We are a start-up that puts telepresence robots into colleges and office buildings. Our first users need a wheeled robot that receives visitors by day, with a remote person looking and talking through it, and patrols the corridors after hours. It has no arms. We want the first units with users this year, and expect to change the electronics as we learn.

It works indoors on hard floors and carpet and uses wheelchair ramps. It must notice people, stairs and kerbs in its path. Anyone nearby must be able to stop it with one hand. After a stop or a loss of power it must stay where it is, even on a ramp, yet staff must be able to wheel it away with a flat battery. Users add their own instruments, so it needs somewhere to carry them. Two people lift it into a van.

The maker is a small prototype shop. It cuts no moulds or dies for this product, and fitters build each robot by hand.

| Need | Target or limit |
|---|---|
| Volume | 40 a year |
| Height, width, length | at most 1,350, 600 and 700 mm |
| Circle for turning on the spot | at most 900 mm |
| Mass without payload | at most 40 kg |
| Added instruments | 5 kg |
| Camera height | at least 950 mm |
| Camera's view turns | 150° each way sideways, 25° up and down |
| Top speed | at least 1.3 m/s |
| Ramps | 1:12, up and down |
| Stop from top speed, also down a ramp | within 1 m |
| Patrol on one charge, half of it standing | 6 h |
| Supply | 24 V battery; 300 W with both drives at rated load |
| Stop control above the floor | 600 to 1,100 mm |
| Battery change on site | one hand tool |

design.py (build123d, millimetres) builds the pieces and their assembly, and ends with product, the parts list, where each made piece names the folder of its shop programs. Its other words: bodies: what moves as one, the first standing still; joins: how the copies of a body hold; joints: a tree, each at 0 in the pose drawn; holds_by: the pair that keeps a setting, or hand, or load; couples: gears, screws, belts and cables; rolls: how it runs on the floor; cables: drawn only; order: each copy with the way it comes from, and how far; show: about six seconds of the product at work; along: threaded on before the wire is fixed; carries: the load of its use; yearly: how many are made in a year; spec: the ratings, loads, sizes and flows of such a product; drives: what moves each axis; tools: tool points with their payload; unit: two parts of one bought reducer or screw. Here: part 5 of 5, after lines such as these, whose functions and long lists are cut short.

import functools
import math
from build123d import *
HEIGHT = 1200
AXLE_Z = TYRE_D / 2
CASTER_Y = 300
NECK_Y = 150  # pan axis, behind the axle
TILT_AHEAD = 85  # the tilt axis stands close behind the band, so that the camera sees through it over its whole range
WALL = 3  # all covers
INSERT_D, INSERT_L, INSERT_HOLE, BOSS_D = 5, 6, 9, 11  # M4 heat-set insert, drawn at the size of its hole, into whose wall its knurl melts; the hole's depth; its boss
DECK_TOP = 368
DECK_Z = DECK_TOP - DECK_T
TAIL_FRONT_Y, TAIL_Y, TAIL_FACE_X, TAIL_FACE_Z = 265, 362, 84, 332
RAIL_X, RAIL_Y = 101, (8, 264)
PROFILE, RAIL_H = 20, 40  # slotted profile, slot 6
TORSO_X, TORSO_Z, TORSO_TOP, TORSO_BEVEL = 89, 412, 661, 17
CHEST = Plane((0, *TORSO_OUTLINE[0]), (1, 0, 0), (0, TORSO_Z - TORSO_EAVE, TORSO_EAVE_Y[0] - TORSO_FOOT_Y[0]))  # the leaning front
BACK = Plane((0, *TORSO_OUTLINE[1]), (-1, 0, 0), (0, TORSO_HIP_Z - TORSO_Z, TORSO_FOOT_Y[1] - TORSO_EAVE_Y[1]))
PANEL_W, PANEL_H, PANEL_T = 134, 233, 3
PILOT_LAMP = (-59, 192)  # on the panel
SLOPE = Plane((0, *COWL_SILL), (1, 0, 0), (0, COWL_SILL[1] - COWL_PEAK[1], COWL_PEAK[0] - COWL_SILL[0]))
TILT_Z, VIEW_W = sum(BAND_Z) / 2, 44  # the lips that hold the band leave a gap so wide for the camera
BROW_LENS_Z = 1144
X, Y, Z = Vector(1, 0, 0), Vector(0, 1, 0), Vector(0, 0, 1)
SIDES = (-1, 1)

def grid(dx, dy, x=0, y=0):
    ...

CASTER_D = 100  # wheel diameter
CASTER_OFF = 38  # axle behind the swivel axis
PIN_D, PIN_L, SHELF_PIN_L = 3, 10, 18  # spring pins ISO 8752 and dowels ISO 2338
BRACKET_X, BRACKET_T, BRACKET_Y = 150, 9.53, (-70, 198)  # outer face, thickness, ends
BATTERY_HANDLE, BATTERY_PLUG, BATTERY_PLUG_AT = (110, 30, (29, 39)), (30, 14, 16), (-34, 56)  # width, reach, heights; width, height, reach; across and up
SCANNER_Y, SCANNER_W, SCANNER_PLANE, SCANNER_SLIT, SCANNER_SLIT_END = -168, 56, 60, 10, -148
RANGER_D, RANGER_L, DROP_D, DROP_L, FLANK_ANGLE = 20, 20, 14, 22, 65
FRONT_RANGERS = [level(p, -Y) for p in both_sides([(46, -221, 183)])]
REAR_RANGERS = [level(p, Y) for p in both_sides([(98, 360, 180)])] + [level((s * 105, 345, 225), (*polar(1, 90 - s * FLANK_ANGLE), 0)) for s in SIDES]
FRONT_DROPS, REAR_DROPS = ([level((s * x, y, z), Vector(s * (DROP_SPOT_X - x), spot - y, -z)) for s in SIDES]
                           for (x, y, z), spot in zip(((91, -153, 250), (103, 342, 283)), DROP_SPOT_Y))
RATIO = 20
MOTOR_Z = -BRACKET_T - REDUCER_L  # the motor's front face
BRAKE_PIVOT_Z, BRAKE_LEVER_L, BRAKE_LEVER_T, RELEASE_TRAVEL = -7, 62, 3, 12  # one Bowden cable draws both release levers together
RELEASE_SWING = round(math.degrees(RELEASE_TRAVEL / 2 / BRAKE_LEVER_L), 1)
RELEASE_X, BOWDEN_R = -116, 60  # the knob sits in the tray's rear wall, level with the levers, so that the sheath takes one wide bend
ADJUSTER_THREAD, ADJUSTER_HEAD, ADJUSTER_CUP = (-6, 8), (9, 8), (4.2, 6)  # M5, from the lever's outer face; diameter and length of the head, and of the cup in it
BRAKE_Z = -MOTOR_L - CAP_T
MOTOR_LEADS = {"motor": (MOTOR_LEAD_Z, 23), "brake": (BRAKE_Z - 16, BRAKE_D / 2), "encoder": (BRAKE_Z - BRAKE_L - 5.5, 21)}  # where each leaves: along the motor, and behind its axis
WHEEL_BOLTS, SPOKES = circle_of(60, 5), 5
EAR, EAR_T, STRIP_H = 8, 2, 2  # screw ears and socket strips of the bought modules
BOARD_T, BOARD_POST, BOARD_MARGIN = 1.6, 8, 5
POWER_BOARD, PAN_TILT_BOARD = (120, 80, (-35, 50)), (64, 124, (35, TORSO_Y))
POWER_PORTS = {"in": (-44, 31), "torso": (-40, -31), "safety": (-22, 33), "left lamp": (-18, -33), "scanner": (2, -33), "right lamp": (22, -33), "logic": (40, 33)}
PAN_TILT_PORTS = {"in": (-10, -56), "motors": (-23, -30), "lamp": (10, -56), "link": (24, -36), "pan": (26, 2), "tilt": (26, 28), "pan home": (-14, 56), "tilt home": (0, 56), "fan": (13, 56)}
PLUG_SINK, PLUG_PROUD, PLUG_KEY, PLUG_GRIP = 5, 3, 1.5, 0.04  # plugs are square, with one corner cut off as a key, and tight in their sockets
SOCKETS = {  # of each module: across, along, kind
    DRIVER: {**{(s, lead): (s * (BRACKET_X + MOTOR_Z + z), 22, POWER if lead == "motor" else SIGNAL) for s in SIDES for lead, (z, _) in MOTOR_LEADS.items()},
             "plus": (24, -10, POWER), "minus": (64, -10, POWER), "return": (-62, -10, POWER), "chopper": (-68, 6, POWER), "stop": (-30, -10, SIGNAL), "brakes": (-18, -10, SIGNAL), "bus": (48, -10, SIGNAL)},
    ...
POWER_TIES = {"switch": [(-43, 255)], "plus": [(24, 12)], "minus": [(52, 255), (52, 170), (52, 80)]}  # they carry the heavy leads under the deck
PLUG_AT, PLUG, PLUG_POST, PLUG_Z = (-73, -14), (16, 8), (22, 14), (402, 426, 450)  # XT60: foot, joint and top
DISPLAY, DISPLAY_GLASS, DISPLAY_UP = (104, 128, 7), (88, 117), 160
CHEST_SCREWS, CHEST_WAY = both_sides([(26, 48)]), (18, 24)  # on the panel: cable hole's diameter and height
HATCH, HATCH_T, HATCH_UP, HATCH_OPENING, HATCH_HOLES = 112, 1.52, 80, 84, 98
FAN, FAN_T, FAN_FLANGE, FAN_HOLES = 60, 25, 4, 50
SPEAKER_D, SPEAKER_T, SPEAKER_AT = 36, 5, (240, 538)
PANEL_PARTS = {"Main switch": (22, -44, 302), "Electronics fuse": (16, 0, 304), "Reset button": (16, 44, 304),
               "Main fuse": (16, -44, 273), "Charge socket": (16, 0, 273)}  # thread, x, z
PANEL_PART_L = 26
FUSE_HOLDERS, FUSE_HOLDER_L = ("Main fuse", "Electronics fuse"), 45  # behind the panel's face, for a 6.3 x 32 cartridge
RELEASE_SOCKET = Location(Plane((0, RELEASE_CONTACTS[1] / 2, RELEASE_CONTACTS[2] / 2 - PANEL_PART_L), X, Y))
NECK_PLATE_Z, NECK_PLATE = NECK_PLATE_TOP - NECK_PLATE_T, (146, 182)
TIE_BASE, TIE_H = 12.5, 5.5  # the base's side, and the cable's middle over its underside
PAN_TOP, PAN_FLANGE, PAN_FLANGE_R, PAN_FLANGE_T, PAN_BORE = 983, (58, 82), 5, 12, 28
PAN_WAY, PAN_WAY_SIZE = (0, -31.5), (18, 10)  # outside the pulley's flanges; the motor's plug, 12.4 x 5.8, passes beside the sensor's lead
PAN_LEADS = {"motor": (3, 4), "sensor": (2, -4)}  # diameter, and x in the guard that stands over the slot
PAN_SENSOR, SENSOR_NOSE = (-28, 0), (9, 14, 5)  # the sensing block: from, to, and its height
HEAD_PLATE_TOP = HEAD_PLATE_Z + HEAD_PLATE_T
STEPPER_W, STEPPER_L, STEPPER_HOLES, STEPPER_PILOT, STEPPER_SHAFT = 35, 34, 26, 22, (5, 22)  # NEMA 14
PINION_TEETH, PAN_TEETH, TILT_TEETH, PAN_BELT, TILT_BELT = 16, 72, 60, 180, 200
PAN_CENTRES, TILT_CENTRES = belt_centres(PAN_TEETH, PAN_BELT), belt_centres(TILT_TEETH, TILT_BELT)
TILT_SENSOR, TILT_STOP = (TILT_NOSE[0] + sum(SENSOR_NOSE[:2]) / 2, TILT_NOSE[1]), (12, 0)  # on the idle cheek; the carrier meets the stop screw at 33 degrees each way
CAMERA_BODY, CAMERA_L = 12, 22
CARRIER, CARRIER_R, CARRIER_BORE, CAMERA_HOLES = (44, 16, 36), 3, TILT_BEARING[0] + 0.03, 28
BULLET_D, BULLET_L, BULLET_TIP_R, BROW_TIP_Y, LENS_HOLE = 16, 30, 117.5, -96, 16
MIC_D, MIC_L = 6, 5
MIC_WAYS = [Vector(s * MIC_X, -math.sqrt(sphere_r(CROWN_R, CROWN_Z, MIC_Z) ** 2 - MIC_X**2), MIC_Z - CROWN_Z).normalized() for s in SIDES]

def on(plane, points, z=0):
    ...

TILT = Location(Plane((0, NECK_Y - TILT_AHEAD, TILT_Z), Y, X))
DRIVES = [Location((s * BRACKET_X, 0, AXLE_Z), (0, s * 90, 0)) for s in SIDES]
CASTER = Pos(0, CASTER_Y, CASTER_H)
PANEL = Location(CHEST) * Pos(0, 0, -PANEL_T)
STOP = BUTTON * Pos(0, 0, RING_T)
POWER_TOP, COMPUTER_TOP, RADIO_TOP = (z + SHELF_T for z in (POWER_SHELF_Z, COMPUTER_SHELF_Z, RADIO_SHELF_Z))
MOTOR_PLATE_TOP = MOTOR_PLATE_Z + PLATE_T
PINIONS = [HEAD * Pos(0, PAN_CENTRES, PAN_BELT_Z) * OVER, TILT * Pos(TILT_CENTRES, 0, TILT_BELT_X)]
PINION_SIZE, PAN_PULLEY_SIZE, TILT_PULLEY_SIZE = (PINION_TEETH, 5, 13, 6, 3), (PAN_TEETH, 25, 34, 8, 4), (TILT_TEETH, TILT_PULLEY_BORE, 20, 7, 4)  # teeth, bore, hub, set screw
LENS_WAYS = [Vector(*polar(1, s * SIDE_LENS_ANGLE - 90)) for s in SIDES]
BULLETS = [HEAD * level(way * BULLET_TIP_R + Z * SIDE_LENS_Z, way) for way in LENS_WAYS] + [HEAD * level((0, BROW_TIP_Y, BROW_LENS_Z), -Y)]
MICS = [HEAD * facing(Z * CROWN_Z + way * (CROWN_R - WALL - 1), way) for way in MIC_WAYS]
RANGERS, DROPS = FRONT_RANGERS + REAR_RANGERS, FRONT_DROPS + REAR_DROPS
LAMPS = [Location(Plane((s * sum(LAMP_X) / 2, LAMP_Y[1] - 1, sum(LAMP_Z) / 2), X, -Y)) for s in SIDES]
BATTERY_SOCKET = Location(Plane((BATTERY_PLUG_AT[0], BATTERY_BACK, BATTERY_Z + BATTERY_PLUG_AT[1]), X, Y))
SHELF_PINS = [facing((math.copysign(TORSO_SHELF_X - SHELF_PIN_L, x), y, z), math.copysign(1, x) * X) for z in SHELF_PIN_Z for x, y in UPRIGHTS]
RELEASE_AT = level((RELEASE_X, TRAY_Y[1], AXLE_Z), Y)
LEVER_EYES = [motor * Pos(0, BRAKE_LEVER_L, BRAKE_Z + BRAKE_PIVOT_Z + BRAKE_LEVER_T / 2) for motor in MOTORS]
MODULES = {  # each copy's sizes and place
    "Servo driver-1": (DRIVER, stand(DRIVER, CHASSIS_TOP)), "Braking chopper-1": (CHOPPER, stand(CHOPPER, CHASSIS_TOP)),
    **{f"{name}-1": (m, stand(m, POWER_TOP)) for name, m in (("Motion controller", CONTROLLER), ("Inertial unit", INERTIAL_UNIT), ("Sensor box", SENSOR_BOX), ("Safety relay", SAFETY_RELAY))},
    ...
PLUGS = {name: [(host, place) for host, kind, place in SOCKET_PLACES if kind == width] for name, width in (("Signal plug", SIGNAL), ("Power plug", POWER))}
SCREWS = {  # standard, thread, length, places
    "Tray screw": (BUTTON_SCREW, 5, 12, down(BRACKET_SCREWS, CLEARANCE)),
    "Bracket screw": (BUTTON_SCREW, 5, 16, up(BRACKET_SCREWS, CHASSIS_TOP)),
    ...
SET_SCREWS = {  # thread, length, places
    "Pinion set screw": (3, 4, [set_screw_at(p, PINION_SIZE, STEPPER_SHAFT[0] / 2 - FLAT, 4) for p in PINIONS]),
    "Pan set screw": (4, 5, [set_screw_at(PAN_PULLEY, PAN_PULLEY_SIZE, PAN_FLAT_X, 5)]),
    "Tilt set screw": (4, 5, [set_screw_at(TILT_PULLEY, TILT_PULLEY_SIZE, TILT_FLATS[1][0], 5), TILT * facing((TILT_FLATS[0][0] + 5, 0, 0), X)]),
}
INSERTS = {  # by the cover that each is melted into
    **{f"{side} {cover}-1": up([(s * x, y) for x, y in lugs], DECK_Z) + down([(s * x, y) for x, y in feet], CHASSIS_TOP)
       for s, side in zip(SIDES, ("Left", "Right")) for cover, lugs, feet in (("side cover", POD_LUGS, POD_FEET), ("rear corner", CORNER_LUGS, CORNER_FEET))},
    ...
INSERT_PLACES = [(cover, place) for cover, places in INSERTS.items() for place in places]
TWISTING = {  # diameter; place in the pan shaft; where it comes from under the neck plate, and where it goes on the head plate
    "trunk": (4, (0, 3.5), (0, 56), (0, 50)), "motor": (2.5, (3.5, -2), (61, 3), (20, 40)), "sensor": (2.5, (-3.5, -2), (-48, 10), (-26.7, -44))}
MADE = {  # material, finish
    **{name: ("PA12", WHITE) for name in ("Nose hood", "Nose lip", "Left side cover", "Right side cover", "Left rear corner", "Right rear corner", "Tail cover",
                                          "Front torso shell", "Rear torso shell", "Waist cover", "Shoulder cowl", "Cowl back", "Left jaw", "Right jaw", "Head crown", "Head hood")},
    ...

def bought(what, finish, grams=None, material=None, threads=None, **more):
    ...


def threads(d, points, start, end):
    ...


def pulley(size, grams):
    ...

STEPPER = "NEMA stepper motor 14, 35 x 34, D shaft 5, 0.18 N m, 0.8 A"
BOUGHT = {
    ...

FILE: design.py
    "Stepper": bought(STEPPER, "steel", 135, "steel", threads(3, grid(STEPPER_HOLES, STEPPER_HOLES), 0, -4.5)), "Stepper rotor": bought(STEPPER, "steel", 45, "steel"),
    "Pinion": pulley(PINION_SIZE, 3.3), "Pan pulley": pulley(PAN_PULLEY_SIZE, 38), "Tilt pulley": pulley(TILT_PULLEY_SIZE, 32),
    "Pan belt": bought(f"timing belt GT2, 6 wide, endless, {PAN_BELT} long", "black rubber", 1.4, "rubber", flexible=True),
    "Tilt belt": bought(f"timing belt GT2, 6 wide, endless, {TILT_BELT} long", "black rubber", 1.5, "rubber", flexible=True),
    "Home sensor": bought("unipolar Hall sensor 5 V 0.1 W, on at 10 mT, off at 7 mT, open collector", "black plastic", 1, "PC"),
    "Camera": bought("USB camera 1080p, autofocus, 5 V 1.5 W", "black plastic", 40, "aluminium", threads(3, grid(CAMERA_HOLES, CAMERA_HOLES), 0, 6)),
    "Fixed camera": bought("USB bullet camera 5 V 0.6 W, barrel 16 with a flat", "#2a2c34 plastic", 14, "aluminium"),
    "Camera hub": bought("USB hub with two microphone inputs, 5 V", "dark grey plastic", 20, "ABS"),
    "Microphone": bought("electret microphone 6 x 5, 3 V", "dark grey plastic", 0.3, "aluminium"),
    **{name: {"bought": f"{standard} M{d}x{length}", "finish": "blackened steel"} for name, (standard, d, length, _) in SCREWS.items()},
    **{name: {"bought": f"ISO4026 M{d}x{length}"} for name, (d, length, _) in SET_SCREWS.items()},
}


def some(name, *numbers):
    return [f"{name}-{n}" for n in numbers or (1,)]


def ones(*names, n=1):
    return [f"{name}-{n}" for name in names]


def share(name, count, k=1):
    """The k-th run of so many copies."""
    return some(name, *range((k - 1) * count + 1, k * count + 1))


def inserts_of(cover):
    return [f"Insert-{n}" for n, (host, _) in enumerate(INSERT_PLACES, 1) if host == cover]


# ---------------------------------------------------------------- order of assembly
# Screws in metal that have no lock nut go in with a removable thread locker; those that bear on plastic go in dry
def put(names, way=None, travel=60):
    names = [names] if isinstance(names, str) else names
    return [{"put": names, "from": [round(v, 5) + 0 for v in way], "travel": travel} if way is not None else {"put": names}]


def moved(name, *path):
    return [{"put": [name], "path": [list(move) for move in path]}]


def bench(name, *steps):
    return [{"group": name, "steps": [step for run in steps for step in run]}]


def aside(name, way, travel, *steps):
    """A group that is built on the bench and then put in."""
    return bench(name, *steps) + put("@" + name, way, travel)


def by_axis(names, places, travel):
    """Copies that come in along their own axes: one step for each direction."""
    ways = {}
    for name, place in zip(names, places):
        ways.setdefault(tuple(round(v, 5) + 0 for v in place.z_axis.direction), []).append(name)
    return [step for way, group in ways.items() for step in put(group, way, travel)]


def screw(name, half=None, beyond=4):
    """Drives all screws of that name, or their first or second half."""
    *_, length, places = SCREWS[name] if name in SCREWS else SET_SCREWS[name]
    count, k = (len(places) // 2, half) if half else (len(places), 1)
    return by_axis(share(name, count, k), places[(k - 1) * count:], length + beyond)


def edged(*grommets):
    return [{"put": [name], "in_place": "threaded"} for name in grommets]  # the strip is cut to length and pushed on to the edge


def belt(name):
    return [{"put": [name], "in_place": "wound"}]  # endless: it is looped over both pulleys before the stepper is drawn out and screwed down


def with_inserts(cover):
    return put(cover) + by_axis(inserts_of(cover), INSERTS[cover], INSERT_L + 2)


def plugs_of(*hosts):
    return {f"{name}-{n}": (host, place) for name, places in PLUGS.items() for n, (host, place) in enumerate(places, 1) if not hosts or host in hosts}


def plug_in(*hosts):
    plugs = plugs_of(*hosts)
    return by_axis(list(plugs), [place for _, place in plugs.values()], PLUG_SINK + 2)


def sensors(name, numbers, places):
    """Each takes its plug, whose lead is drawn out through the seat, and is then pushed home from outside."""
    return [step for n, copy in zip(numbers, some(name, *numbers)) for step in aside(f"{name.lower()} {n}", places[n - 1].z_axis.direction, 50, put(copy), plug_in(copy))]


def bearing(joint, n):
    return ones(f"{joint} bearing outer", f"{joint} bearing inner", n=n)


def drive_steps(n):
    out = SIDES[n - 1] * X
    key_up = -SIDES[n - 1] * Z
    motor = aside(f"motor {n}", -out, 40,
                  put(f"Motor housing-{n}"), put(f"Stator-{n}", -out),
                  aside(f"rotor {n}", -out, 70, put(f"Rotor shaft-{n}"), put(f"Magnet rotor-{n}", -out, 80), put(bearing("Motor", 2 * n - 1), out, 30), put(bearing("Motor", 2 * n), -out)),
                  aside(f"cap {n}", -out, 60, put(f"Motor cap-{n}"), put(f"Wave washer-{n}", out, 20)),
                  put(ones("Reducer case", "Reducer sun", "Reducer carrier", n=n), out, 30), screw("Tie screw", n),
                  put(ones("Brake body", "Brake disc", "Brake lever", n=n), -out), screw("Brake screw", n), put(ones("Encoder body", "Encoder disc", n=n), -out, 20), screw("Encoder screw", n),
                  aside(f"adjuster {n}", out, 10, put(f"Cable adjuster-{n}"), put(f"Adjuster nut-{n}", -out, 12)))
    axle = aside(f"axle unit {n}", out, 40,
                 put(f"Bearing housing-{n}"), put(bearing("Wheel", 2 * n - 1), out), put(f"Bearing spacer-{n}", out), put(bearing("Wheel", 2 * n), out), put(f"Wheel circlip-{n}", out, 20),
                 aside(f"axle {n}", -out, 110, put(f"Axle-{n}"), put(f"Key-{2 * n - 1}", key_up, 10), put(f"Coupling sleeve-{n}", -out, 30)),
                 moved(f"Key-{2 * n}", key_up * 4, out * 40), put(f"Shaft seal-{n}", out, 40))
    return aside(f"drive {n}", Z, 100, put(f"Drive bracket-{n}"), motor, screw("Reducer screw", n), axle, screw("Housing screw", n),
                 put(f"Wheel hub-{n}", out, 40), put(f"Axle washer-{n}", out, 20), put(f"Axle nut-{n}", out, 20))


def side_steps(n):
    side, out = ("Left", "Right")[n - 1], SIDES[n - 1] * X
    return (aside(f"side {n}", out, 70, with_inserts(f"{side} side cover-1"), put(f"Corner inset-{n}", -Y, 40), put(f"Marker lamp-{n}", -Y, 30), plug_in(f"Marker lamp-{n}"))
            + aside(f"corner {n}", out, 70, with_inserts(f"{side} rear corner-1")))


CHEST_OUT, BACK_OUT, SLOPE_OUT = CHEST.z_dir, BACK.z_dir, SLOPE.z_dir
ON_POWER_SHELF = ones("Motion controller", "Inertial unit", "Sensor box", "Safety relay", "Converter", "Precharge unit") + share("Contactor", 2)
ON_RADIO_SHELF = ones("Router", "Radio receiver", "Amplifier")
ON_DECK = share("Power tie", sum(map(len, POWER_TIES.values())))
ORDER = [step for run in (
    put("Chassis tray-1"), put(ones("Release body", "Release knob"), Y, 35), put("Panel nut M16-5", -Y, 30), put("Release contacts-1", -Y, 15), plug_in("Release contacts-1"),
    drive_steps(1), drive_steps(2), screw("Tray screw"),
    aside("chassis", Z, 60, put("Chassis plate-1"), edged("Chassis grommet-1"), put("Release grommet-1", Z, 10), put(share("Post pin", 4), Z, 10), put(share("Post", 4), Z, 20), screw("Post screw", 1), put(share("Caster spacer", 4), -Z, 20),
          put(ones("Caster plate", "Caster fork", "Caster wheel"), -Z, 20), screw("Caster bolt"), put(share("Caster nut", 4), Z, 20),
          put("Laser scanner-1", Z, 20), screw("Scanner screw"), put(ones("Servo driver", "Braking chopper"), Z, 20), screw("Driver screw")),
    screw("Bracket screw"), plug_in(*ones("Servo driver", "Braking chopper")),
    aside("cradle", Z, 130, with_inserts("Battery cradle-1"), put("Battery pad-1", Y, 20)), screw("Cradle screw"),
    aside("power shelf", Z, 130, put("Power shelf-1"), edged("Shelf grommet-1"), put(ON_POWER_SHELF, Z, 30), screw("Power module screw"),
          put(share("Board standoff", 4), Z, 10), put("Power board-1", Z, 30), screw("Board screw", 1)),
    screw("Power shelf screw"), plug_in(*ON_POWER_SHELF),
    aside("deck", Z, 30, put("Deck-1"), edged("Deck grommet-1"), *(aside(f"rail {n}", Z, 20, put(f"Rail-{n}"), put(f"Rail nut-{2 * n - 1}", -Y, 50), put(f"Rail nut-{2 * n}", Y, 50)) for n in (1, 2)),
          screw("Rail screw"), put(share("Upright", 4), Z, 20), screw("Upright screw", 1), put(ON_DECK, -Z, 10), by_axis(share("Shelf pin", 4), SHELF_PINS, SHELF_PIN_L)),
    screw("Post screw", 2), put("Waist collar-1", Z, 300), screw("Waist screw"), put("Plug post-1", Z, 20), screw("Plug post screw"),
    put(share("Shelf nut", 4), Z, 230), aside("computer shelf", Z, 230, put("Computer shelf-1"), put("Computer-1", Z, 30), screw("Computer screw")), screw("Torso shelf screw", 1),
    plug_in("Computer-1"), by_axis(share("Shelf pin", 4, 2), SHELF_PINS[4:], SHELF_PIN_L), put(share("Shelf nut", 4, 2), Z, 120),
    aside("radio shelf", Z, 120, put("Radio shelf-1"), put(ON_RADIO_SHELF, Z, 30), screw("Radio module screw"),
          put(share("Board standoff", 4, 2), Z, 10), put("Pan-tilt board-1", Z, 30), screw("Board screw", 2)),
    screw("Torso shelf screw", 2), plug_in(*ON_RADIO_SHELF),
    aside("neck plate", Z, 20, put("Neck plate-1"), edged("Neck grommet-1"), put(["Trunk tie-1"] + some("Lead tie", 1, 3), -Z, 10)), screw("Upright screw", 2),
    put("Neck foot-1", Z, 20), screw("Foot bolt"), put("Neck tube-1", Z, 40), screw("Neck screw", 1),
    # the head is built, and its leads are fed down the neck, tied and plugged, while the torso is still open
    put("Pan housing-1", Z, 40), screw("Neck screw", 2), put("Neck collar-1", Z, 30), screw("Collar screw"),
    aside("bowl", Z, 30, with_inserts("Head bowl-1")),  # it lies on the collar until its screws draw it up to the head plate
    aside("pan spindle", Z, 120, put("Pan shaft-1"), put("Home magnet-1", -X, 10), put("Pan pulley-1", -Z, 70), screw("Pan set screw"), put("Bearing retainer-1", -Z, 50),
          put(bearing("Pan", 2), -Z, 45), put("Pan spacer-1", -Z, 40), put(bearing("Pan", 1), -Z, 20), put("Pan circlip-1", -Z, 10)),
    screw("Retainer screw"), put(share("Motor spacer", 2), Z, 15),
    aside("pan motor", Z, 90, put("Pan motor plate-1"), put(ones("Stepper", "Stepper rotor"), Z, 30), screw("Pan motor screw"), put("Pinion-1", -Z, 25), screw("Pinion set screw", 1)),
    belt("Pan belt-1"), screw("Motor plate screw"), moved("Home sensor-1", Z * 6, X * -20, Z * 70), screw("Sensor screw", 1),
    put("Lead guard-1", Z, 70), screw("Guard screw"),  # once both leads' plugs have passed the slot
    aside("head plate", Z, 30, put("Head plate-1"), put(share("Cheek dowel", 4), Z, 12),
          aside("tilt fork", Z, 10,  # the bearings are pressed on to the shaft by their inner rings, and the cheeks slide over them
                put("Tilt shaft-1"), aside("camera", X, 80, put("Camera carrier-1"), put("Home magnet-2", -X, 10), put("Camera-1", -Y, 10), screw("Camera screw")),
                put("Tilt spacer-1", X, 40), put(bearing("Tilt", 2), X, 30), put(bearing("Tilt", 1), -X, 12), put("Tilt set screw-2", Y, 10),
                aside("idle cheek", -X, 25, put("Idle cheek-1"), put("Home sensor-2", X, 10), screw("Sensor screw", 2), screw("Tilt stop screw")), put("Motor cheek-1", X, 30)),
          screw("Cheek screw"), put("Camera hub-1", Z, 20), screw("Hub screw"), put(["Trunk tie-2"] + some("Lead tie", 2, 4), Z, 10)),
    screw("Head plate screw"), screw("Bowl screw"), put("Tilt pulley-1", X, 20), put("Tilt set screw-1", Y, 10),
    [{"put": ones("Stepper", "Stepper rotor", n=2), "path": [list(X * -24), list(Z * 50)]}], put("Pinion-2", X, 15), screw("Pinion set screw", 2),
    belt("Tilt belt-1"), screw("Tilt motor screw"), *(aside(f"lens {n}", Z, 20, put(f"Lens post-{n}"), put(f"Fixed camera-{n}", -way, 35)) for n, way in enumerate(LENS_WAYS, 1)),
    screw("Lens post screw"), plug_in("Camera hub-1"),
    put("Left jaw-1", -X, 130), put("Right jaw-1", X, 130), put("Head band-1", Z, 70),
    aside("crown", Z, 80, with_inserts("Head crown-1"), put("Fixed camera-3", Y, 35), put("Brow panel-1", -Y, 50),
          *(put(f"Microphone-{n}", -way, 12) for n, way in enumerate(MIC_WAYS, 1))),
    screw("Crown screw", beyond=70), put("Head hood-1", Y, 140), screw("Hood screw"),
    bench("chest", with_inserts("Front torso shell-1"), aside("panel", CHEST_OUT, 30, put("Torso panel-1"), put(ones("Display", "Pilot lamp"), -CHEST_OUT, 15)),
          aside("waist cover", CHEST_OUT, 20, with_inserts("Waist cover-1")), screw("Waist cover screw")),
    moved("@chest", Z * 16, Y * -150), put(ones("Waist socket", "Waist plug"), Z, 20),
    aside("back", Y, 100, with_inserts("Rear torso shell-1"), put("Left torso vent-1", -X, 10), put("Right torso vent-1", X, 10),
          *(moved(f"Speaker-{n}", X * -40 * s, Y * -130) for n, s in enumerate(SIDES, 1))),
    screw("Shell screw", beyond=120), screw("Torso screw"),
    aside("hatch", BACK_OUT, 40, put("Torso hatch-1"), put("Fan-1", -BACK_OUT, 10), screw("Fan screw"),
          *(moved(f"Fan nut-{n}", BACK_OUT * -8, BACK.x_dir * math.copysign(15, x)) for n, (x, _) in enumerate(grid(FAN_HOLES, FAN_HOLES), 1))),
    screw("Hatch screw"),
    bench("shoulder", put("Shoulder cowl-1"), put("Left cowl vent-1", -X, 15), put("Right cowl vent-1", X, 15),
          aside("stop button", SLOPE_OUT, 80, put("Cowl inset-1"), put("Button ring-1", SLOPE_OUT, 10), put(ones("Stop button body", "Stop button head"), SLOPE_OUT, 30),
                put("Panel nut M22-2", -SLOPE_OUT, 20), put("Stop button contacts-1", -SLOPE_OUT, 10))),
    moved("@shoulder", Z * 10, Y * -160), put("Cowl back-1", Y, 70), screw("Cowl screw", beyond=80),
    put("Nose lip-1", -Y, 170), aside("band", -Y, 170, put("Nose band-1"), sensors("Ultrasonic ranger", (1, 2), RANGERS), sensors("Drop sensor", (1, 2), DROPS)),
    moved("Nose hood-1", Z * 34, Y * -200), screw("Nose screw"),
    aside("tail", Y, 100, with_inserts("Tail cover-1"), sensors("Ultrasonic ranger", (3, 4, 5, 6), RANGERS), sensors("Drop sensor", (3, 4), DROPS)), screw("Tail screw"),
    aside("service panel", Y, 55, put("Service panel-1"), put(ones(*PANEL_PARTS), Y, 55), put("Panel nut M22-1", -Y, 30), put(share("Panel nut M16", 4), -Y, 50)), screw("Service panel screw"),
    side_steps(1), side_steps(2), screw("Cover lug screw", beyond=40), screw("Cover foot screw"),
    put(ones("Rim", "Tyre"), -X, 60), put(ones("Rim", "Tyre", n=2), X, 60), screw("Wheel bolt"),
    put("Battery-1", Y, 320), bench("strap", put("Battery strap-1"), put("Battery pad-2", -Y, 10)), moved("@strap", Y * 5, Z * 2, Y * 50), screw("Strap screw"),
    put("Battery plug-1", Y, 50), put("Battery door-1", Y, 20), screw("Door screw"),
) for step in run]


# Most are cables of several cores. The plugs on the two boards' headers and the terminals on studs and switches aren't drawn
SHEATHS = {"black": "#141414", "red": "#c02018", "blue": "#2454c0", "green": "#2c8a4c", "grey": "#808080", "yellow": "#d8c020"}


def cable(d, colour, corners, bodies=("frame",), radius=None):
    """Straight runs between the corners, and bends of that radius, or of a little over three diameters; bodies names the corners' bodies in turn, and the last holds on."""
    points = [Vector(p) for p in corners]
    on_body = lambda k: bodies[min(k, len(bodies) - 1)]
    ways = [(b - a).normalized() for a, b in zip(points, points[1:])]
    marks = [(on_body(0), points[0], ways[0])]
    for k, (before, after) in enumerate(zip(ways, ways[1:]), 1):
        cut = (radius or 3.3 * d) * math.tan(math.radians(before.get_angle(after)) / 2)
        marks += [(on_body(k), points[k] - before * cut, before), (on_body(k), points[k] + after * cut, after)]
    marks.append((on_body(len(points) - 1), points[-1], ways[-1]))
    return {"d": d, "finish": f"{SHEATHS[colour]} plastic", "through": [[body, [round(v, 2) for v in p], [round(v, 3) for v in way]] for body, p, way in marks]}


def pair(d, corners, bodies=("frame",)):
    """A red and a black wire side by side; corners gives the way of each for -1 and 1."""
    return [cable(d, colour, corners(k), bodies) for k, colour in zip(SIDES, ("red", "black"))]


def rise(terminal, z):
    """From a terminal straight up to a height."""
    return [terminal, (*terminal[:2], z)]


def fall(terminal, z):
    return rise(terminal, z)[::-1]


def hop(start, end, z, *between):
    return rise(start, z) + list(between) + fall(end, z)


def strip(copy):
    """Where the leads leave a module's plugs and studs."""
    module, place = MODULES[copy]
    return lambda name, dx=0: tuple((place * Pos(SOCKETS[module][name][0] + dx, SOCKETS[module][name][1], module[2] + STRIP_H + PLUG_PROUD)).position)


def beside(stud, way):
    """Where a second ring terminal leaves a stud."""
    return tuple(Vector(*stud[:2], STUD_Z) + way * 2.5)


def port(size, ports, floor):
    return lambda name, dx=0: (size[2][0] + ports[name][0] + dx, size[2][1] + ports[name][1], floor + BOARD_POST + BOARD_T)


def behind(place, depth, *more):
    """From the back of a unit straight on."""
    return [tuple((place * Pos(0, 0, -z)).position) for z in (depth, *more)]


def pole(dx):
    return tuple((BATTERY_SOCKET * Pos(dx, -BATTERY_PLUG[1] / 2, BATTERY_PLUG[2] / 2)).position)


def from_panel(name, y, dx=0, dz=0):
    """From the back of a part in the service panel, forward as far as y."""
    _, x, z = PANEL_PARTS[name]
    depth = FUSE_HOLDER_L if name in FUSE_HOLDERS else PANEL_PART_L
    return [(x + dx, back, z + dz) for back in (TAIL_Y + HATCH_T - depth, y)]


def to_panel(*args):
    return from_panel(*args)[::-1]


def tied(name):
    """Along a lead's ties under the deck, from the rear to the front."""
    (x, rear), (_, front) = POWER_TIES[name][0], POWER_TIES[name][-1]
    return [(x, rear + 24, TIED_Z), (x, front - 16, TIED_Z)]


def in_head(*points):
    return [(x, NECK_Y + y, z) for x, y, z in points]


def motor_cables(s):
    """Phases with Hall sensors, brake and encoder."""
    return [cable(d, "black", [(x, y, AXLE_Z), (x, 44, AXLE_Z), (x, 44, top), *fall(driver((s, lead)), top)])
            for (lead, (_, y)), d, top in zip(MOTOR_LEADS.items(), (5, 3, 3), (214, 208, 208)) for x in [driver((s, lead))[0]]]


def sensor_lead(place, length, run, high, end, *between):
    """Out of the sensor's plug, up to a height, and over to its socket."""
    corners = behind(place, length + PLUG_PROUD, run)
    x, y, _ = corners[-1]
    return cable(2.5, "black", corners + [(x, y, high), *[(u, y, high) for u in between], *fall(end, high)])


def tail_leads(s):
    """To the sensor box; they cross the tail with slack, so that the cover can be drawn off and unplugged."""
    n = SIDES.index(s)
    sensors = ((REAR_RANGERS[n], RANGER_L, 54), (REAR_RANGERS[2 + n], RANGER_L, 34), (REAR_DROPS[n], DROP_L, 36))
    return [sensor_lead(*sensor, 322 + 6 * k, box((s, k)), *[box((s, k))[0]] * (s < 0 or k == 0)) for k, sensor in enumerate(sensors)]


def lamp_wires(s, name):
    """With a loop in the side cover, so that the lamp is plugged in before the cover is offered up."""
    x, y, z = behind(LAMPS[SIDES.index(s)], PLUG_PROUD)[0]
    return pair(1.5, lambda k: [(u, v, z + k) for u, v in ((x, y), (x, 70), (s * 120, 70), (s * 120, -36), (power(name, 1.25 * k)[0], -36))] + fall(power(name, 1.25 * k), z + k))


def speaker_wires(s):
    (y, z), x = SPEAKER_AT, s * (TORSO_X - WALL - 2 - SPEAKER_T)
    return pair(1.2, lambda k: [(x, y + 2 * k, z), (s * 44, y + 2 * k, z), (s * 44, y + 2 * k, 610 + k)] + fall(amplifier(s, k), 610 + k))


def microphone_wires(place, s):
    high = behind(place, 22)[0][2]
    return pair(1, lambda k: behind(place * Pos(0.7 * k, 0.7 * k, 0), MIC_L, 22) + fall(hub((s, "microphone"), k), high + k), ("head",))


def to_radio_shelf(name, end, high):
    x = computer(name)[0]
    return cable(3, "grey", rise(computer(name), 512) + [(x, 204, 512), (x, 204, high)] + fall(end, high))


def from_base(d, start, name, high):
    x = computer(name)[0]
    return cable(d, "grey", start + [(x, 46, start[-1][2]), (x, 46, high)] + fall(computer(name), high))


def through_the_neck(name, colour, start, end):
    """From the corners start, past both ties, to the corners end, which turn with the head."""
    d, middle, below, above = TWISTING[name]
    low, high = NECK_PLATE_Z - TIE_H, HEAD_PLATE_TOP + TIE_H
    fixed = start + in_head((*below, low), (*middle, low))
    return cable(d, colour, fixed + in_head((*middle, high), (*above, high)) + end, ("frame",) * len(fixed) + ("head",))


def past_the_pulley(name, colour, header, low, end):
    """From the pan-tilt board up the front of the neck and through the guard, to the corners end, which stand still."""
    d, x = PAN_LEADS[name]
    return cable(d, colour, rise(pan_tilt(header), low) + in_head((x, -9, low), (x, -9, 730), (x, PAN_WAY[1], 860), (x, PAN_WAY[1], end[0][2]), *end))


def waist_wire(colour, dx, loop):
    entry, leave = on(CHEST, [(dx, CHEST_WAY[1])], 18)[0], on(CHEST, [(dx, CHEST_WAY[1])], -26)[0]
    return cable(3, colour, [*loop, (dx, entry.Y, loop[-1][2]), entry, leave, (dx, leave.Y, 508), *fall(computer("supply", dx), 508)])


driver, chopper, controller, inertial, box, relay, first, second, converter, precharge, computer, router, receiver, amplifier, hub = map(strip, MODULES)

power, pan_tilt = port(POWER_BOARD, POWER_PORTS, POWER_TOP), port(PAN_TILT_BOARD, PAN_TILT_PORTS, RADIO_TOP)
TIED_Z, STUD_Z = DECK_Z - TIE_H, second("in")[2] - 0.8
LEVER_X = BRACKET_X + MOTOR_Z + BRAKE_Z + BRAKE_PIVOT_Z
CUPS = [tuple((eye * Pos(0, 0, ADJUSTER_THREAD[1] + ADJUSTER_HEAD[1] - ADJUSTER_CUP[1])).position) for eye in LEVER_EYES]
PLUG_X, PLUG_Y = PLUG_AT
LENS_Y = -TILT_AHEAD - (CARRIER[1] + CAMERA_BODY) / 2
SENSOR_X, SENSOR_Z = TWISTING["sensor"][3][0], TILT_Z + TILT_SENSOR[1]

# Supply
#   Battery rail, 21 to 29.4 V, and 30.5 V in braking. Only these lie on it: fuses and main switch (32 V), servo driver (50 V), computer and converters (36 V or more).
#     30 A: battery plug > main fuse > main switch > two contactors in series > servo driver, in 4 mm2 wire; the minus runs straight to the driver.
#     7.5 A: main switch > electronics fuse > power board > converter (fused with 3 A) and waist plug. Both main fuses are in the service panel.
#     2.5 A, from the waist plug: computer, and on from its terminals to the pan-tilt board's 5 V regulator.
#   Regulated 24 V, 2 A, from the converter: safety relay (2 W), and through its contacts both contactor coils (6 W), the precharge unit (1 W),
#     both brakes (12 W) and the steppers' supply on the pan-tilt board (12 W): 1.4 A in all.
#   12 V, 3 A, from the power board: laser scanner and marker lamps. 5 V, 3 A, from the power board: motion controller, inertial unit, rangers, drop sensors.
#   5 V, 1 A, on the pan-tilt board: its logic, home sensors, fan and pilot lamp. 5 V from the computer's ports: router, receiver, amplifier, display, camera hub.
# Drives
#   Each wheel motor (5.5 A, 14 A peak), its Hall sensors, encoder and brake (0.25 A) have their own channel of the servo driver, which the motion controller commands by CAN.
#   Braking returns up to 150 W. What the battery cannot take, the chopper on the driver's bus burns from 30.5 V.
#   Each stepper (0.8 A) has its driver on the pan-tilt board, which also reads both home sensors. Head cables pass the hollow pan shaft and twist along the neck.
#   The nose's rangers and drop sensors go to the motion controller, the tail's by way of the sensor box.
# Stop
#   Each channel of the safety relay runs through one NC contact of the stop button and one of the brake release, so nothing drives while the knob is out.
#   The relay's instant contacts cut both steppers' supply and make the servo driver brake the wheels.
#   One second later its delayed contacts drop both contactors and the brakes' supply, and the brakes close.
#   The mirror contacts of both contactors lie in series in its feedback loop: with either one welded, the reset button does nothing.
#   A reset closes the first contactor and starts the precharge unit, which bridges the second one with 10 ohm: the driver's bus fills at 2.9 A at most,
#   with a time constant of 20 ms. Half a second later the unit closes the second contactor and opens its bridge.
#   With no power, the knob under the tail frees both brakes: its Bowden wire pulls the right lever while the sheath pushes the left one, 6 each.
#   The sheath lies free in one bend of 90 degrees, which adds 27% to the pull. The adjusters are set to 0.5 of slack with the knob home.
# Braking and slopes, with the payload (40.3 kg) and 0.1 s of delay
#   The brakes give 2 x 0.25 N m x 20 / 0.102 m = 98 N, which holds it on 14.4 degrees; the driver limits braking and reversing to the same 5 N m a wheel.
#   That stays under the 115 N at the tyres that lift the caster of the empty robot, whose mass centre lies 99 behind the axle and 298 high.
#   From 1.5 m/s it stops in 0.64 m on the level and 0.89 m down 1:12; the drop sensors look 1 m ahead. It backs at 0.5 m/s, and stops in 0.13 m down 1:12.
#   The motion controller reads the slope from the inertial unit: over 5 degrees it keeps to 0.3 m/s (0.24 m to stop), and at 13 degrees it goes no further.
#   A drop sensor that reads 50 too long or too short, as 15 of step or ramp give, slows it to 0.3 m/s; a jump of that size, an edge or a kerb, stops it.
CABLES = [
    *motor_cables(-1), *motor_cables(1),
    cable(4, "black", [CUPS[0], (RELEASE_X, BRAKE_LEVER_L, AXLE_Z), *behind(RELEASE_AT, PANEL_PART_L)], ("left lever", "frame", "release knob"), BOWDEN_R),
    cable(1.5, "grey", CUPS, ("left lever", "right lever")),
    cable(3, "yellow", hop(behind(RELEASE_AT * RELEASE_SOCKET, -PLUG_PROUD)[0], relay("release"), 328)),
    cable(4, "red", rise(pole(-12), 245) + [(pole(-12)[0], 286, 245)] + to_panel("Main fuse", 286, -2)),
    cable(4, "red", from_panel("Main fuse", 305, 3) + to_panel("Main switch", 305, 3)),
    cable(4, "red", from_panel("Main switch", 296, -4) + [(first("in")[0], 296, TIED_Z)] + fall(first("in"), TIED_Z)),
    cable(4, "red", hop(first("out"), second("in"), 328)),
    cable(4, "red", rise(second("out"), TIED_Z) + tied("plus")[:1] + fall(driver("plus"), TIED_Z)),
    cable(4, "black", rise(pole(0), 256) + [(tied("minus")[0][0], 296, 256), (tied("minus")[0][0], 296, TIED_Z), tied("minus")[1]] + fall(driver("minus"), TIED_Z)),
    cable(4, "black", hop(driver("chopper"), chopper("bus"), 226)),
    cable(3, "red", from_panel("Main switch", 308, 0, 6) + to_panel("Electronics fuse", 308, -3)),
    cable(3, "red", from_panel("Electronics fuse", 292, 3) + [(3, 292, 343), (-60, 110, 343)] + fall(power("in", -2.5), 343)),
    cable(3, "black", hop(driver("return"), power("in", 2.5), 290)),
    cable(3, "black", rise(pole(11), 241) + [(0, 310, 241)] + to_panel("Charge socket", 310)),
    cable(2.5, "blue", from_panel("Reset button", 286) + [(44, 286, 349)] + fall(relay("reset"), 349)),
    cable(2.5, "blue", hop(relay("first"), first("coil"), 326)),
    cable(2.5, "blue", hop(relay("second"), precharge("supply"), 334)),
    cable(2.5, "blue", hop(precharge("coil"), second("coil"), 335)),
    cable(2, "red", rise(precharge("in"), STUD_Z) + [beside(second("in"), Y)]),
    cable(2, "red", rise(precharge("out"), STUD_Z) + [(precharge("out")[0] + 5, second("out")[1], STUD_Z), beside(second("out"), X)]),
    cable(1.5, "yellow", hop(relay("feedback", 1), first("mirror", -1), 320)),
    cable(1.5, "yellow", hop(first("mirror", 1), second("mirror", -1), 315)),
    cable(1.5, "yellow", hop(second("mirror", 1), relay("feedback", -1), 340)),
    cable(2.5, "blue", hop(relay("brakes"), driver("brakes"), 326)),
    cable(2.5, "blue", hop(relay("driver"), driver("stop"), 338)),
    cable(3, "red", hop(power("safety"), converter("in"), 292, (converter("in")[0], 120, 292))),
    cable(3, "red", hop(converter("out"), relay("supply"), 326)),
    cable(2.5, "red", rise(relay("head"), 348) + [(-28, 51, 348), (-28, 51, 600)] + fall(pan_tilt("motors"), 600)),
    cable(3, "yellow", behind(STOP, 45, 56) + [(0, 92, 628), (0, 52, 628), (0, 52, 353)] + fall(relay("button"), 353)),
    cable(2.5, "red", hop(power("logic"), controller("supply"), 295)),
    cable(3, "grey", hop(controller("bus"), driver("bus"), 290)),
    cable(2.5, "grey", hop(controller("inertial"), inertial("bus"), 288)),
    cable(3, "grey", hop(controller("tail"), box("bus"), 290)),
    cable(4, "black", rise(power("torso"), 310) + fall((PLUG_X, PLUG_Y, PLUG_Z[0]), 310)),
    *lamp_wires(-1, "left lamp"), *lamp_wires(1, "right lamp"),
    cable(2.5, "black", [(-12, SCANNER_Y + SCANNER_W / 2, 175), (-12, -100, 175), (-12, -100, 296)] + fall(power("scanner"), 296)),
    from_base(4, [(12, SCANNER_Y + SCANNER_W / 2, 175), (12, -100, 175), (12, -100, 304)], "scanner", 520),
    from_base(4, rise(controller("computer"), 340), "controller", 520),
    *[sensor_lead(place, RANGER_L, 110, high, controller((s, "ranger"))) for place, s, high in zip(FRONT_RANGERS, SIDES, (313, 300))],
    *[sensor_lead(place, DROP_L, 36, high, controller((s, "drop"))) for place, s, high in zip(FRONT_DROPS, SIDES, (319, 308))],
    *tail_leads(-1), *tail_leads(1),
    waist_wire("blue", -3, [(PLUG_X + 4, PLUG_Y, PLUG_Z[2]), (PLUG_X + 4, PLUG_Y, 461), (-53, -28, 461), (-53, -28, 396)]),
    waist_wire("green", 3, [(PLUG_X - 4, PLUG_Y, PLUG_Z[2]), (PLUG_X - 4, PLUG_Y, 461), (-89, -31, 461), (-89, -31, 388)]),
    from_base(3, [tuple(p) for z in (-PANEL_T - DISPLAY[2] - 4, -45) for p in on(CHEST, [(-22, DISPLAY_UP)], z)], "display", 530),
    *pair(1, lambda k: behind(PANEL * Pos(PILOT_LAMP[0] + k, PILOT_LAMP[1] + k, 0), 3, 45) + fall(pan_tilt("lamp", k), 610 + k)),
    to_radio_shelf("receiver", receiver("in"), 590), to_radio_shelf("router", router("in"), 600), to_radio_shelf("amplifier", amplifier("in"), 590),
    to_radio_shelf("board", pan_tilt("in"), 598), to_radio_shelf("link", pan_tilt("link"), 604),
    *speaker_wires(-1), *speaker_wires(1),
    *pair(1.2, lambda k: on(BACK, [(-k, HATCH_UP + FAN / 2)], -2) + [p for z in (-2, -36) for p in on(BACK, [(-k, HATCH_UP + FAN / 2 + 8.5)], z)] + [(k, 226, 618 + k)] + fall(pan_tilt("fan", 1.25 * k), 618 + k)),
    past_the_pulley("motor", "black", "pan", 622, [(36, -18, 1034), (36, PAN_CENTRES, 1034), (STEPPER_W / 2, PAN_CENTRES, 1034)]),
    past_the_pulley("sensor", "grey", "pan home", 616, [(-26, -22, 1030), (-17.5, 0, 1030), (-17.5, 0, MOTOR_PLATE_TOP + SENSOR_NOSE[2])]),
    through_the_neck("motor", "black", [pan_tilt("tilt")], in_head((*TWISTING["motor"][3], TILT_Z), (TWISTING["motor"][3][0], TILT_CENTRES + STEPPER_W / 2 - TILT_AHEAD, TILT_Z))),
    through_the_neck("sensor", "grey", rise(pan_tilt("tilt home"), 623) + in_head((*TWISTING["sensor"][2], 623)), in_head((*TWISTING["sensor"][3], SENSOR_Z), (SENSOR_X, TILT_SENSOR[0] + 4.5 - TILT_AHEAD, SENSOR_Z))),
    through_the_neck("trunk", "grey", rise(computer("head"), 520) + in_head((*TWISTING["trunk"][2], 520)), in_head((*TWISTING["trunk"][3], 1096)) + fall(hub("trunk"), 1096)),
    cable(2.5, "black", in_head((0, LENS_Y, TILT_Z + CARRIER[2] / 2), (0, LENS_Y, 1122)) + fall(hub("camera"), 1122), ("camera", "camera", "head")),
    cable(2.5, "black", behind(BULLETS[2], BULLET_L, 50) + fall(hub("brow"), BROW_LENS_Z), ("head",)),
    *[cable(2.5, "black", behind(place, BULLET_L, 41) + [(*behind(place, 41)[0][:2], 1115)] + fall(hub((s, "lens")), 1115), ("head",)) for place, s in zip(BULLETS, SIDES)],
    *microphone_wires(MICS[0], -1), *microphone_wires(MICS[1], 1),
]


# ---------------------------------------------------------------- what moves
def wheel_body(n):
    return (ones("Tyre", "Rim", "Wheel hub", "Axle", "Axle washer", "Axle nut", "Coupling sleeve", "Bearing spacer", "Reducer carrier", n=n)
            + share("Key", 2, n) + share("Wheel bearing inner", 2, n) + share("Wheel bolt", len(WHEEL_BOLTS), n))


def rotor_body(n):
    return ones("Rotor shaft", "Magnet rotor", "Brake disc", "Encoder disc", "Reducer sun", n=n) + share("Motor bearing inner", 2, n)


def hinge(name, carrier, body, at, axis, span=None):
    return {"name": name, "type": "hinge", "on": carrier, "moves": body, "at": list(at), "axis": list(axis), **({"range": [-span, span]} if span else {})}


def drive_joins(n):
    front, rear = 2 * n - 1, 2 * n
    return [[f"Stator-{n}", f"Motor housing-{n}", "glue"], [f"Magnet rotor-{n}", f"Rotor shaft-{n}", "glue"],
            *[[f"{ring}-{k}", f"{seat}-{n}", "press"] for k in (front, rear) for ring, seat in (("Motor bearing inner", "Rotor shaft"), ("Wheel bearing inner", "Axle"))],
            [f"Shaft seal-{n}", f"Bearing housing-{n}", "press"], [f"Wheel circlip-{n}", f"Bearing housing-{n}", "snap"]]


BONDED = {  # epoxy between covers and under magnets; silicone round sensors and lamps, so that they push out; acrylic foam tape under panel, display, pads and ties
    "Left side cover-1": ["Corner inset-1", "Marker lamp-1"], "Right side cover-1": ["Corner inset-2", "Marker lamp-2"],
    "Nose band-1": share("Ultrasonic ranger", 2) + share("Drop sensor", 2), "Tail cover-1": some("Ultrasonic ranger", 3, 4, 5, 6) + share("Drop sensor", 2, 2),
    "Deck-1": ON_DECK, "Battery cradle-1": ["Battery pad-1"], "Battery strap-1": ["Battery pad-2"], "Plug post-1": ["Waist socket-1"],
    "Rear torso shell-1": ones("Left torso vent", "Right torso vent") + share("Speaker", 2),
    "Front torso shell-1": ["Torso panel-1"], "Torso panel-1": ones("Display", "Pilot lamp"),
    "Shoulder cowl-1": ones("Cowl inset", "Left cowl vent", "Right cowl vent"),
    "Neck plate-1": ["Trunk tie-1"] + some("Lead tie", 1, 3), "Head plate-1": ["Trunk tie-2"] + some("Lead tie", 2, 4),
    "Pan shaft-1": ["Home magnet-1"], "Camera carrier-1": ["Home magnet-2"], "Head bowl-1": ones("Left jaw", "Right jaw"),
    "Head crown-1": ["Brow panel-1", "Fixed camera-3"] + share("Microphone", 2), "Lens post-1": ["Fixed camera-1"], "Lens post-2": ["Fixed camera-2"],
}
WHEEL_SIDES = ((1, "left"), (2, "right"))
HEAD_SCREWS = ("Head plate screw", "Bowl screw", "Cheek screw", "Hub screw", "Lens post screw", "Tilt motor screw", "Tilt stop screw", "Crown screw", "Hood screw")

product = {
    "name": "Wheeled telepresence service robot",
    "yearly": 40,
    "pieces": {**{name: {"folder": name.lower().replace(" ", "_").replace("-", "_"), "material": material, "finish": finish} for name, (material, finish) in MADE.items()}, **BOUGHT},
    "bodies": {
        "frame": ["Chassis tray-1"],
        **{f"{side} wheel": wheel_body(n) for n, side in WHEEL_SIDES},
        **{f"{side} rotor": rotor_body(n) for n, side in WHEEL_SIDES},
        "caster fork": ["Caster fork-1"], "caster wheel": ["Caster wheel-1"], "stop head": ["Stop button head-1"],
        "release knob": ["Release knob-1"], **{f"{side} lever": ones("Brake lever", "Cable adjuster", "Adjuster nut", n=n) for n, side in WHEEL_SIDES},
        "head": ones("Pan shaft", "Pan circlip", "Pan pulley", "Pan set screw", "Head plate", "Motor cheek", "Idle cheek", "Tilt belt", "Camera hub", "Head bowl", "Left jaw",
                     "Right jaw", "Head band", "Head crown", "Brow panel", "Head hood", "Home magnet")
                + ones("Stepper", "Home sensor", "Sensor screw", "Trunk tie", n=2) + some("Lead tie", 2, 4) + share("Cheek dowel", 4) + list(plugs_of("Camera hub-1"))
                + [c for name in ("Pan bearing inner", "Tilt bearing outer", "Lens post", "Microphone") for c in share(name, 2)] + share("Fixed camera", 3)
                + [c for name in HEAD_SCREWS for c in share(name, len(SCREWS[name][3]))] + inserts_of("Head bowl-1") + inserts_of("Head crown-1"),
        "camera": ones("Tilt shaft", "Tilt pulley", "Camera carrier", "Camera", "Tilt spacer") + ["Home magnet-2"] + [c for name in ("Tilt bearing inner", "Tilt set screw") for c in share(name, 2)] + share("Camera screw", 4),
        "pan rotor": ones("Stepper rotor", "Pinion", "Pinion set screw"), "tilt rotor": ones("Stepper rotor", "Pinion", "Pinion set screw", n=2),
    },
    "joins": [
        *drive_joins(1), *drive_joins(2),
        *[[f"{ring}-{n}", seat, "press"] for n in (1, 2) for ring, seat in (("Pan bearing inner", "Pan shaft-1"), ("Tilt bearing inner", "Tilt shaft-1"))],
        ["Pan circlip-1", "Pan shaft-1", "snap"], ["Battery plug-1", "Battery-1", "press"], *[[plug, host, "press"] for plug, (host, _) in plugs_of().items()],
        *[[pin, "Head plate-1", "press"] for pin in share("Cheek dowel", 4)], *[[pin, "Chassis plate-1", "press"] for pin in share("Post pin", 4)],
        *[[pin, upright, "press"] for pin, upright in zip(share("Shelf pin", 8), share("Upright", 4) * 2)],
        *[[f"Insert-{n}", cover, "press"] for n, (cover, _) in enumerate(INSERT_PLACES, 1)],  # melted in with a hot tip
        *[[piece, host, "glue"] for host, pieces in BONDED.items() for piece in pieces],
    ],
    "joints": [
        *[hinge(f"{side} {what}", "frame", f"{side} {what}", DRIVES[n - 1].position, X) for n, side in WHEEL_SIDES for what in ("wheel", "rotor")],
        hinge("caster swivel", "frame", "caster fork", CASTER.position, Z),
        hinge("caster roll", "caster fork", "caster wheel", (0, CASTER_Y + CASTER_OFF, CASTER_D / 2), X),
        hinge("pan", "frame", "head", (0, NECK_Y, PAN_TOP), Z, 170),
        hinge("pan rotor", "frame", "pan rotor", PINIONS[0].position, Z),
        hinge("tilt", "head", "camera", TILT.position, X, 30),
        hinge("tilt rotor", "head", "tilt rotor", PINIONS[1].position, X),
        {"name": "stop button", "type": "slide", "on": "frame", "moves": "stop head", "at": list(STOP.position), "axis": list(-SLOPE_OUT), "range": [0, 5], "holds_by": ones("Stop button head", "Stop button body")},
        {"name": "brake release", "type": "slide", "on": "frame", "moves": "release knob", "at": list(RELEASE_AT.position), "axis": list(Y), "range": [0, RELEASE_TRAVEL],
         "holds_by": ones("Release knob", "Release body")},
        *[{**hinge(f"{side} release", "frame", f"{side} lever", (s * LEVER_X, 0, AXLE_Z), s * Z), "range": [0, RELEASE_SWING]} for s, (_, side) in zip(SIDES, WHEEL_SIDES)],
    ],
    "couples": [
        *[{"follows": f"{side} rotor", "drive": f"{side} wheel", "ratio": RATIO, "between": ones("Reducer sun", "Reducer carrier", n=n), "unit": True} for n, side in WHEEL_SIDES],
        {"follows": "pan rotor", "drive": "pan", "between": ["Pinion-1", "Pan pulley-1"], "belt": "Pan belt-1"},
        {"follows": "tilt rotor", "drive": "tilt", "between": ["Pinion-2", "Tilt pulley-1"], "belt": "Tilt belt-1"},
        {"follows": "left release", "drive": "brake release", "ratio": RELEASE_SWING / RELEASE_TRAVEL, "cable": True},
        {"follows": "right release", "drive": "left release", "ratio": 1, "cable": True},
    ],
    "drives": [
        *[{"joint": f"{side} wheel", "by": ones("Stator", "Magnet rotor", n=n), "rated": 5.7, "peak": 15, "speed": 840, "brake": True} for n, side in WHEEL_SIDES],
        {"joint": "pan", "by": ones("Stepper", "Stepper rotor"), "rated": 0.4, "peak": 0.8, "speed": 60},
        {"joint": "tilt", "by": ones("Stepper", "Stepper rotor", n=2), "rated": 0.3, "peak": 0.65, "speed": 45},
    ],
    "rolls": {"along": [0, -1, 0], "wheels": [["left wheel", "Tyre-1"], ["right wheel", "Tyre-2"], ["caster roll", "Caster wheel-1"]]},
    "tools": [{"on": "Rail-2", "at": [RAIL_X, sum(RAIL_Y) / 2, DECK_TOP + RAIL_H], "payload_kg": 5}],
    "carries": [{"on": ["Rail-1", "Rail-2"], "newtons": 50}],
    "cables": CABLES,
    "order": ORDER,
    "show": [
        {"move": {"roll": 500}, "seconds": 1.5},
        {"move": {"pan": -70, "tilt": 20}, "seconds": 1.2},
        {"move": {"pan": 100, "tilt": -25}, "seconds": 2.8},
        {"move": {"pan": 0, "tilt": 0, "roll": 0}, "seconds": 1.7},
    ],
    # 300 W with both wheels at their rated load; on patrol, standing half the time, it draws 94 W
    "spec": {"grams": 35000, "size": [None, None, HEIGHT], "volts": 24, "watts": 300, "run_hours": 6},
}
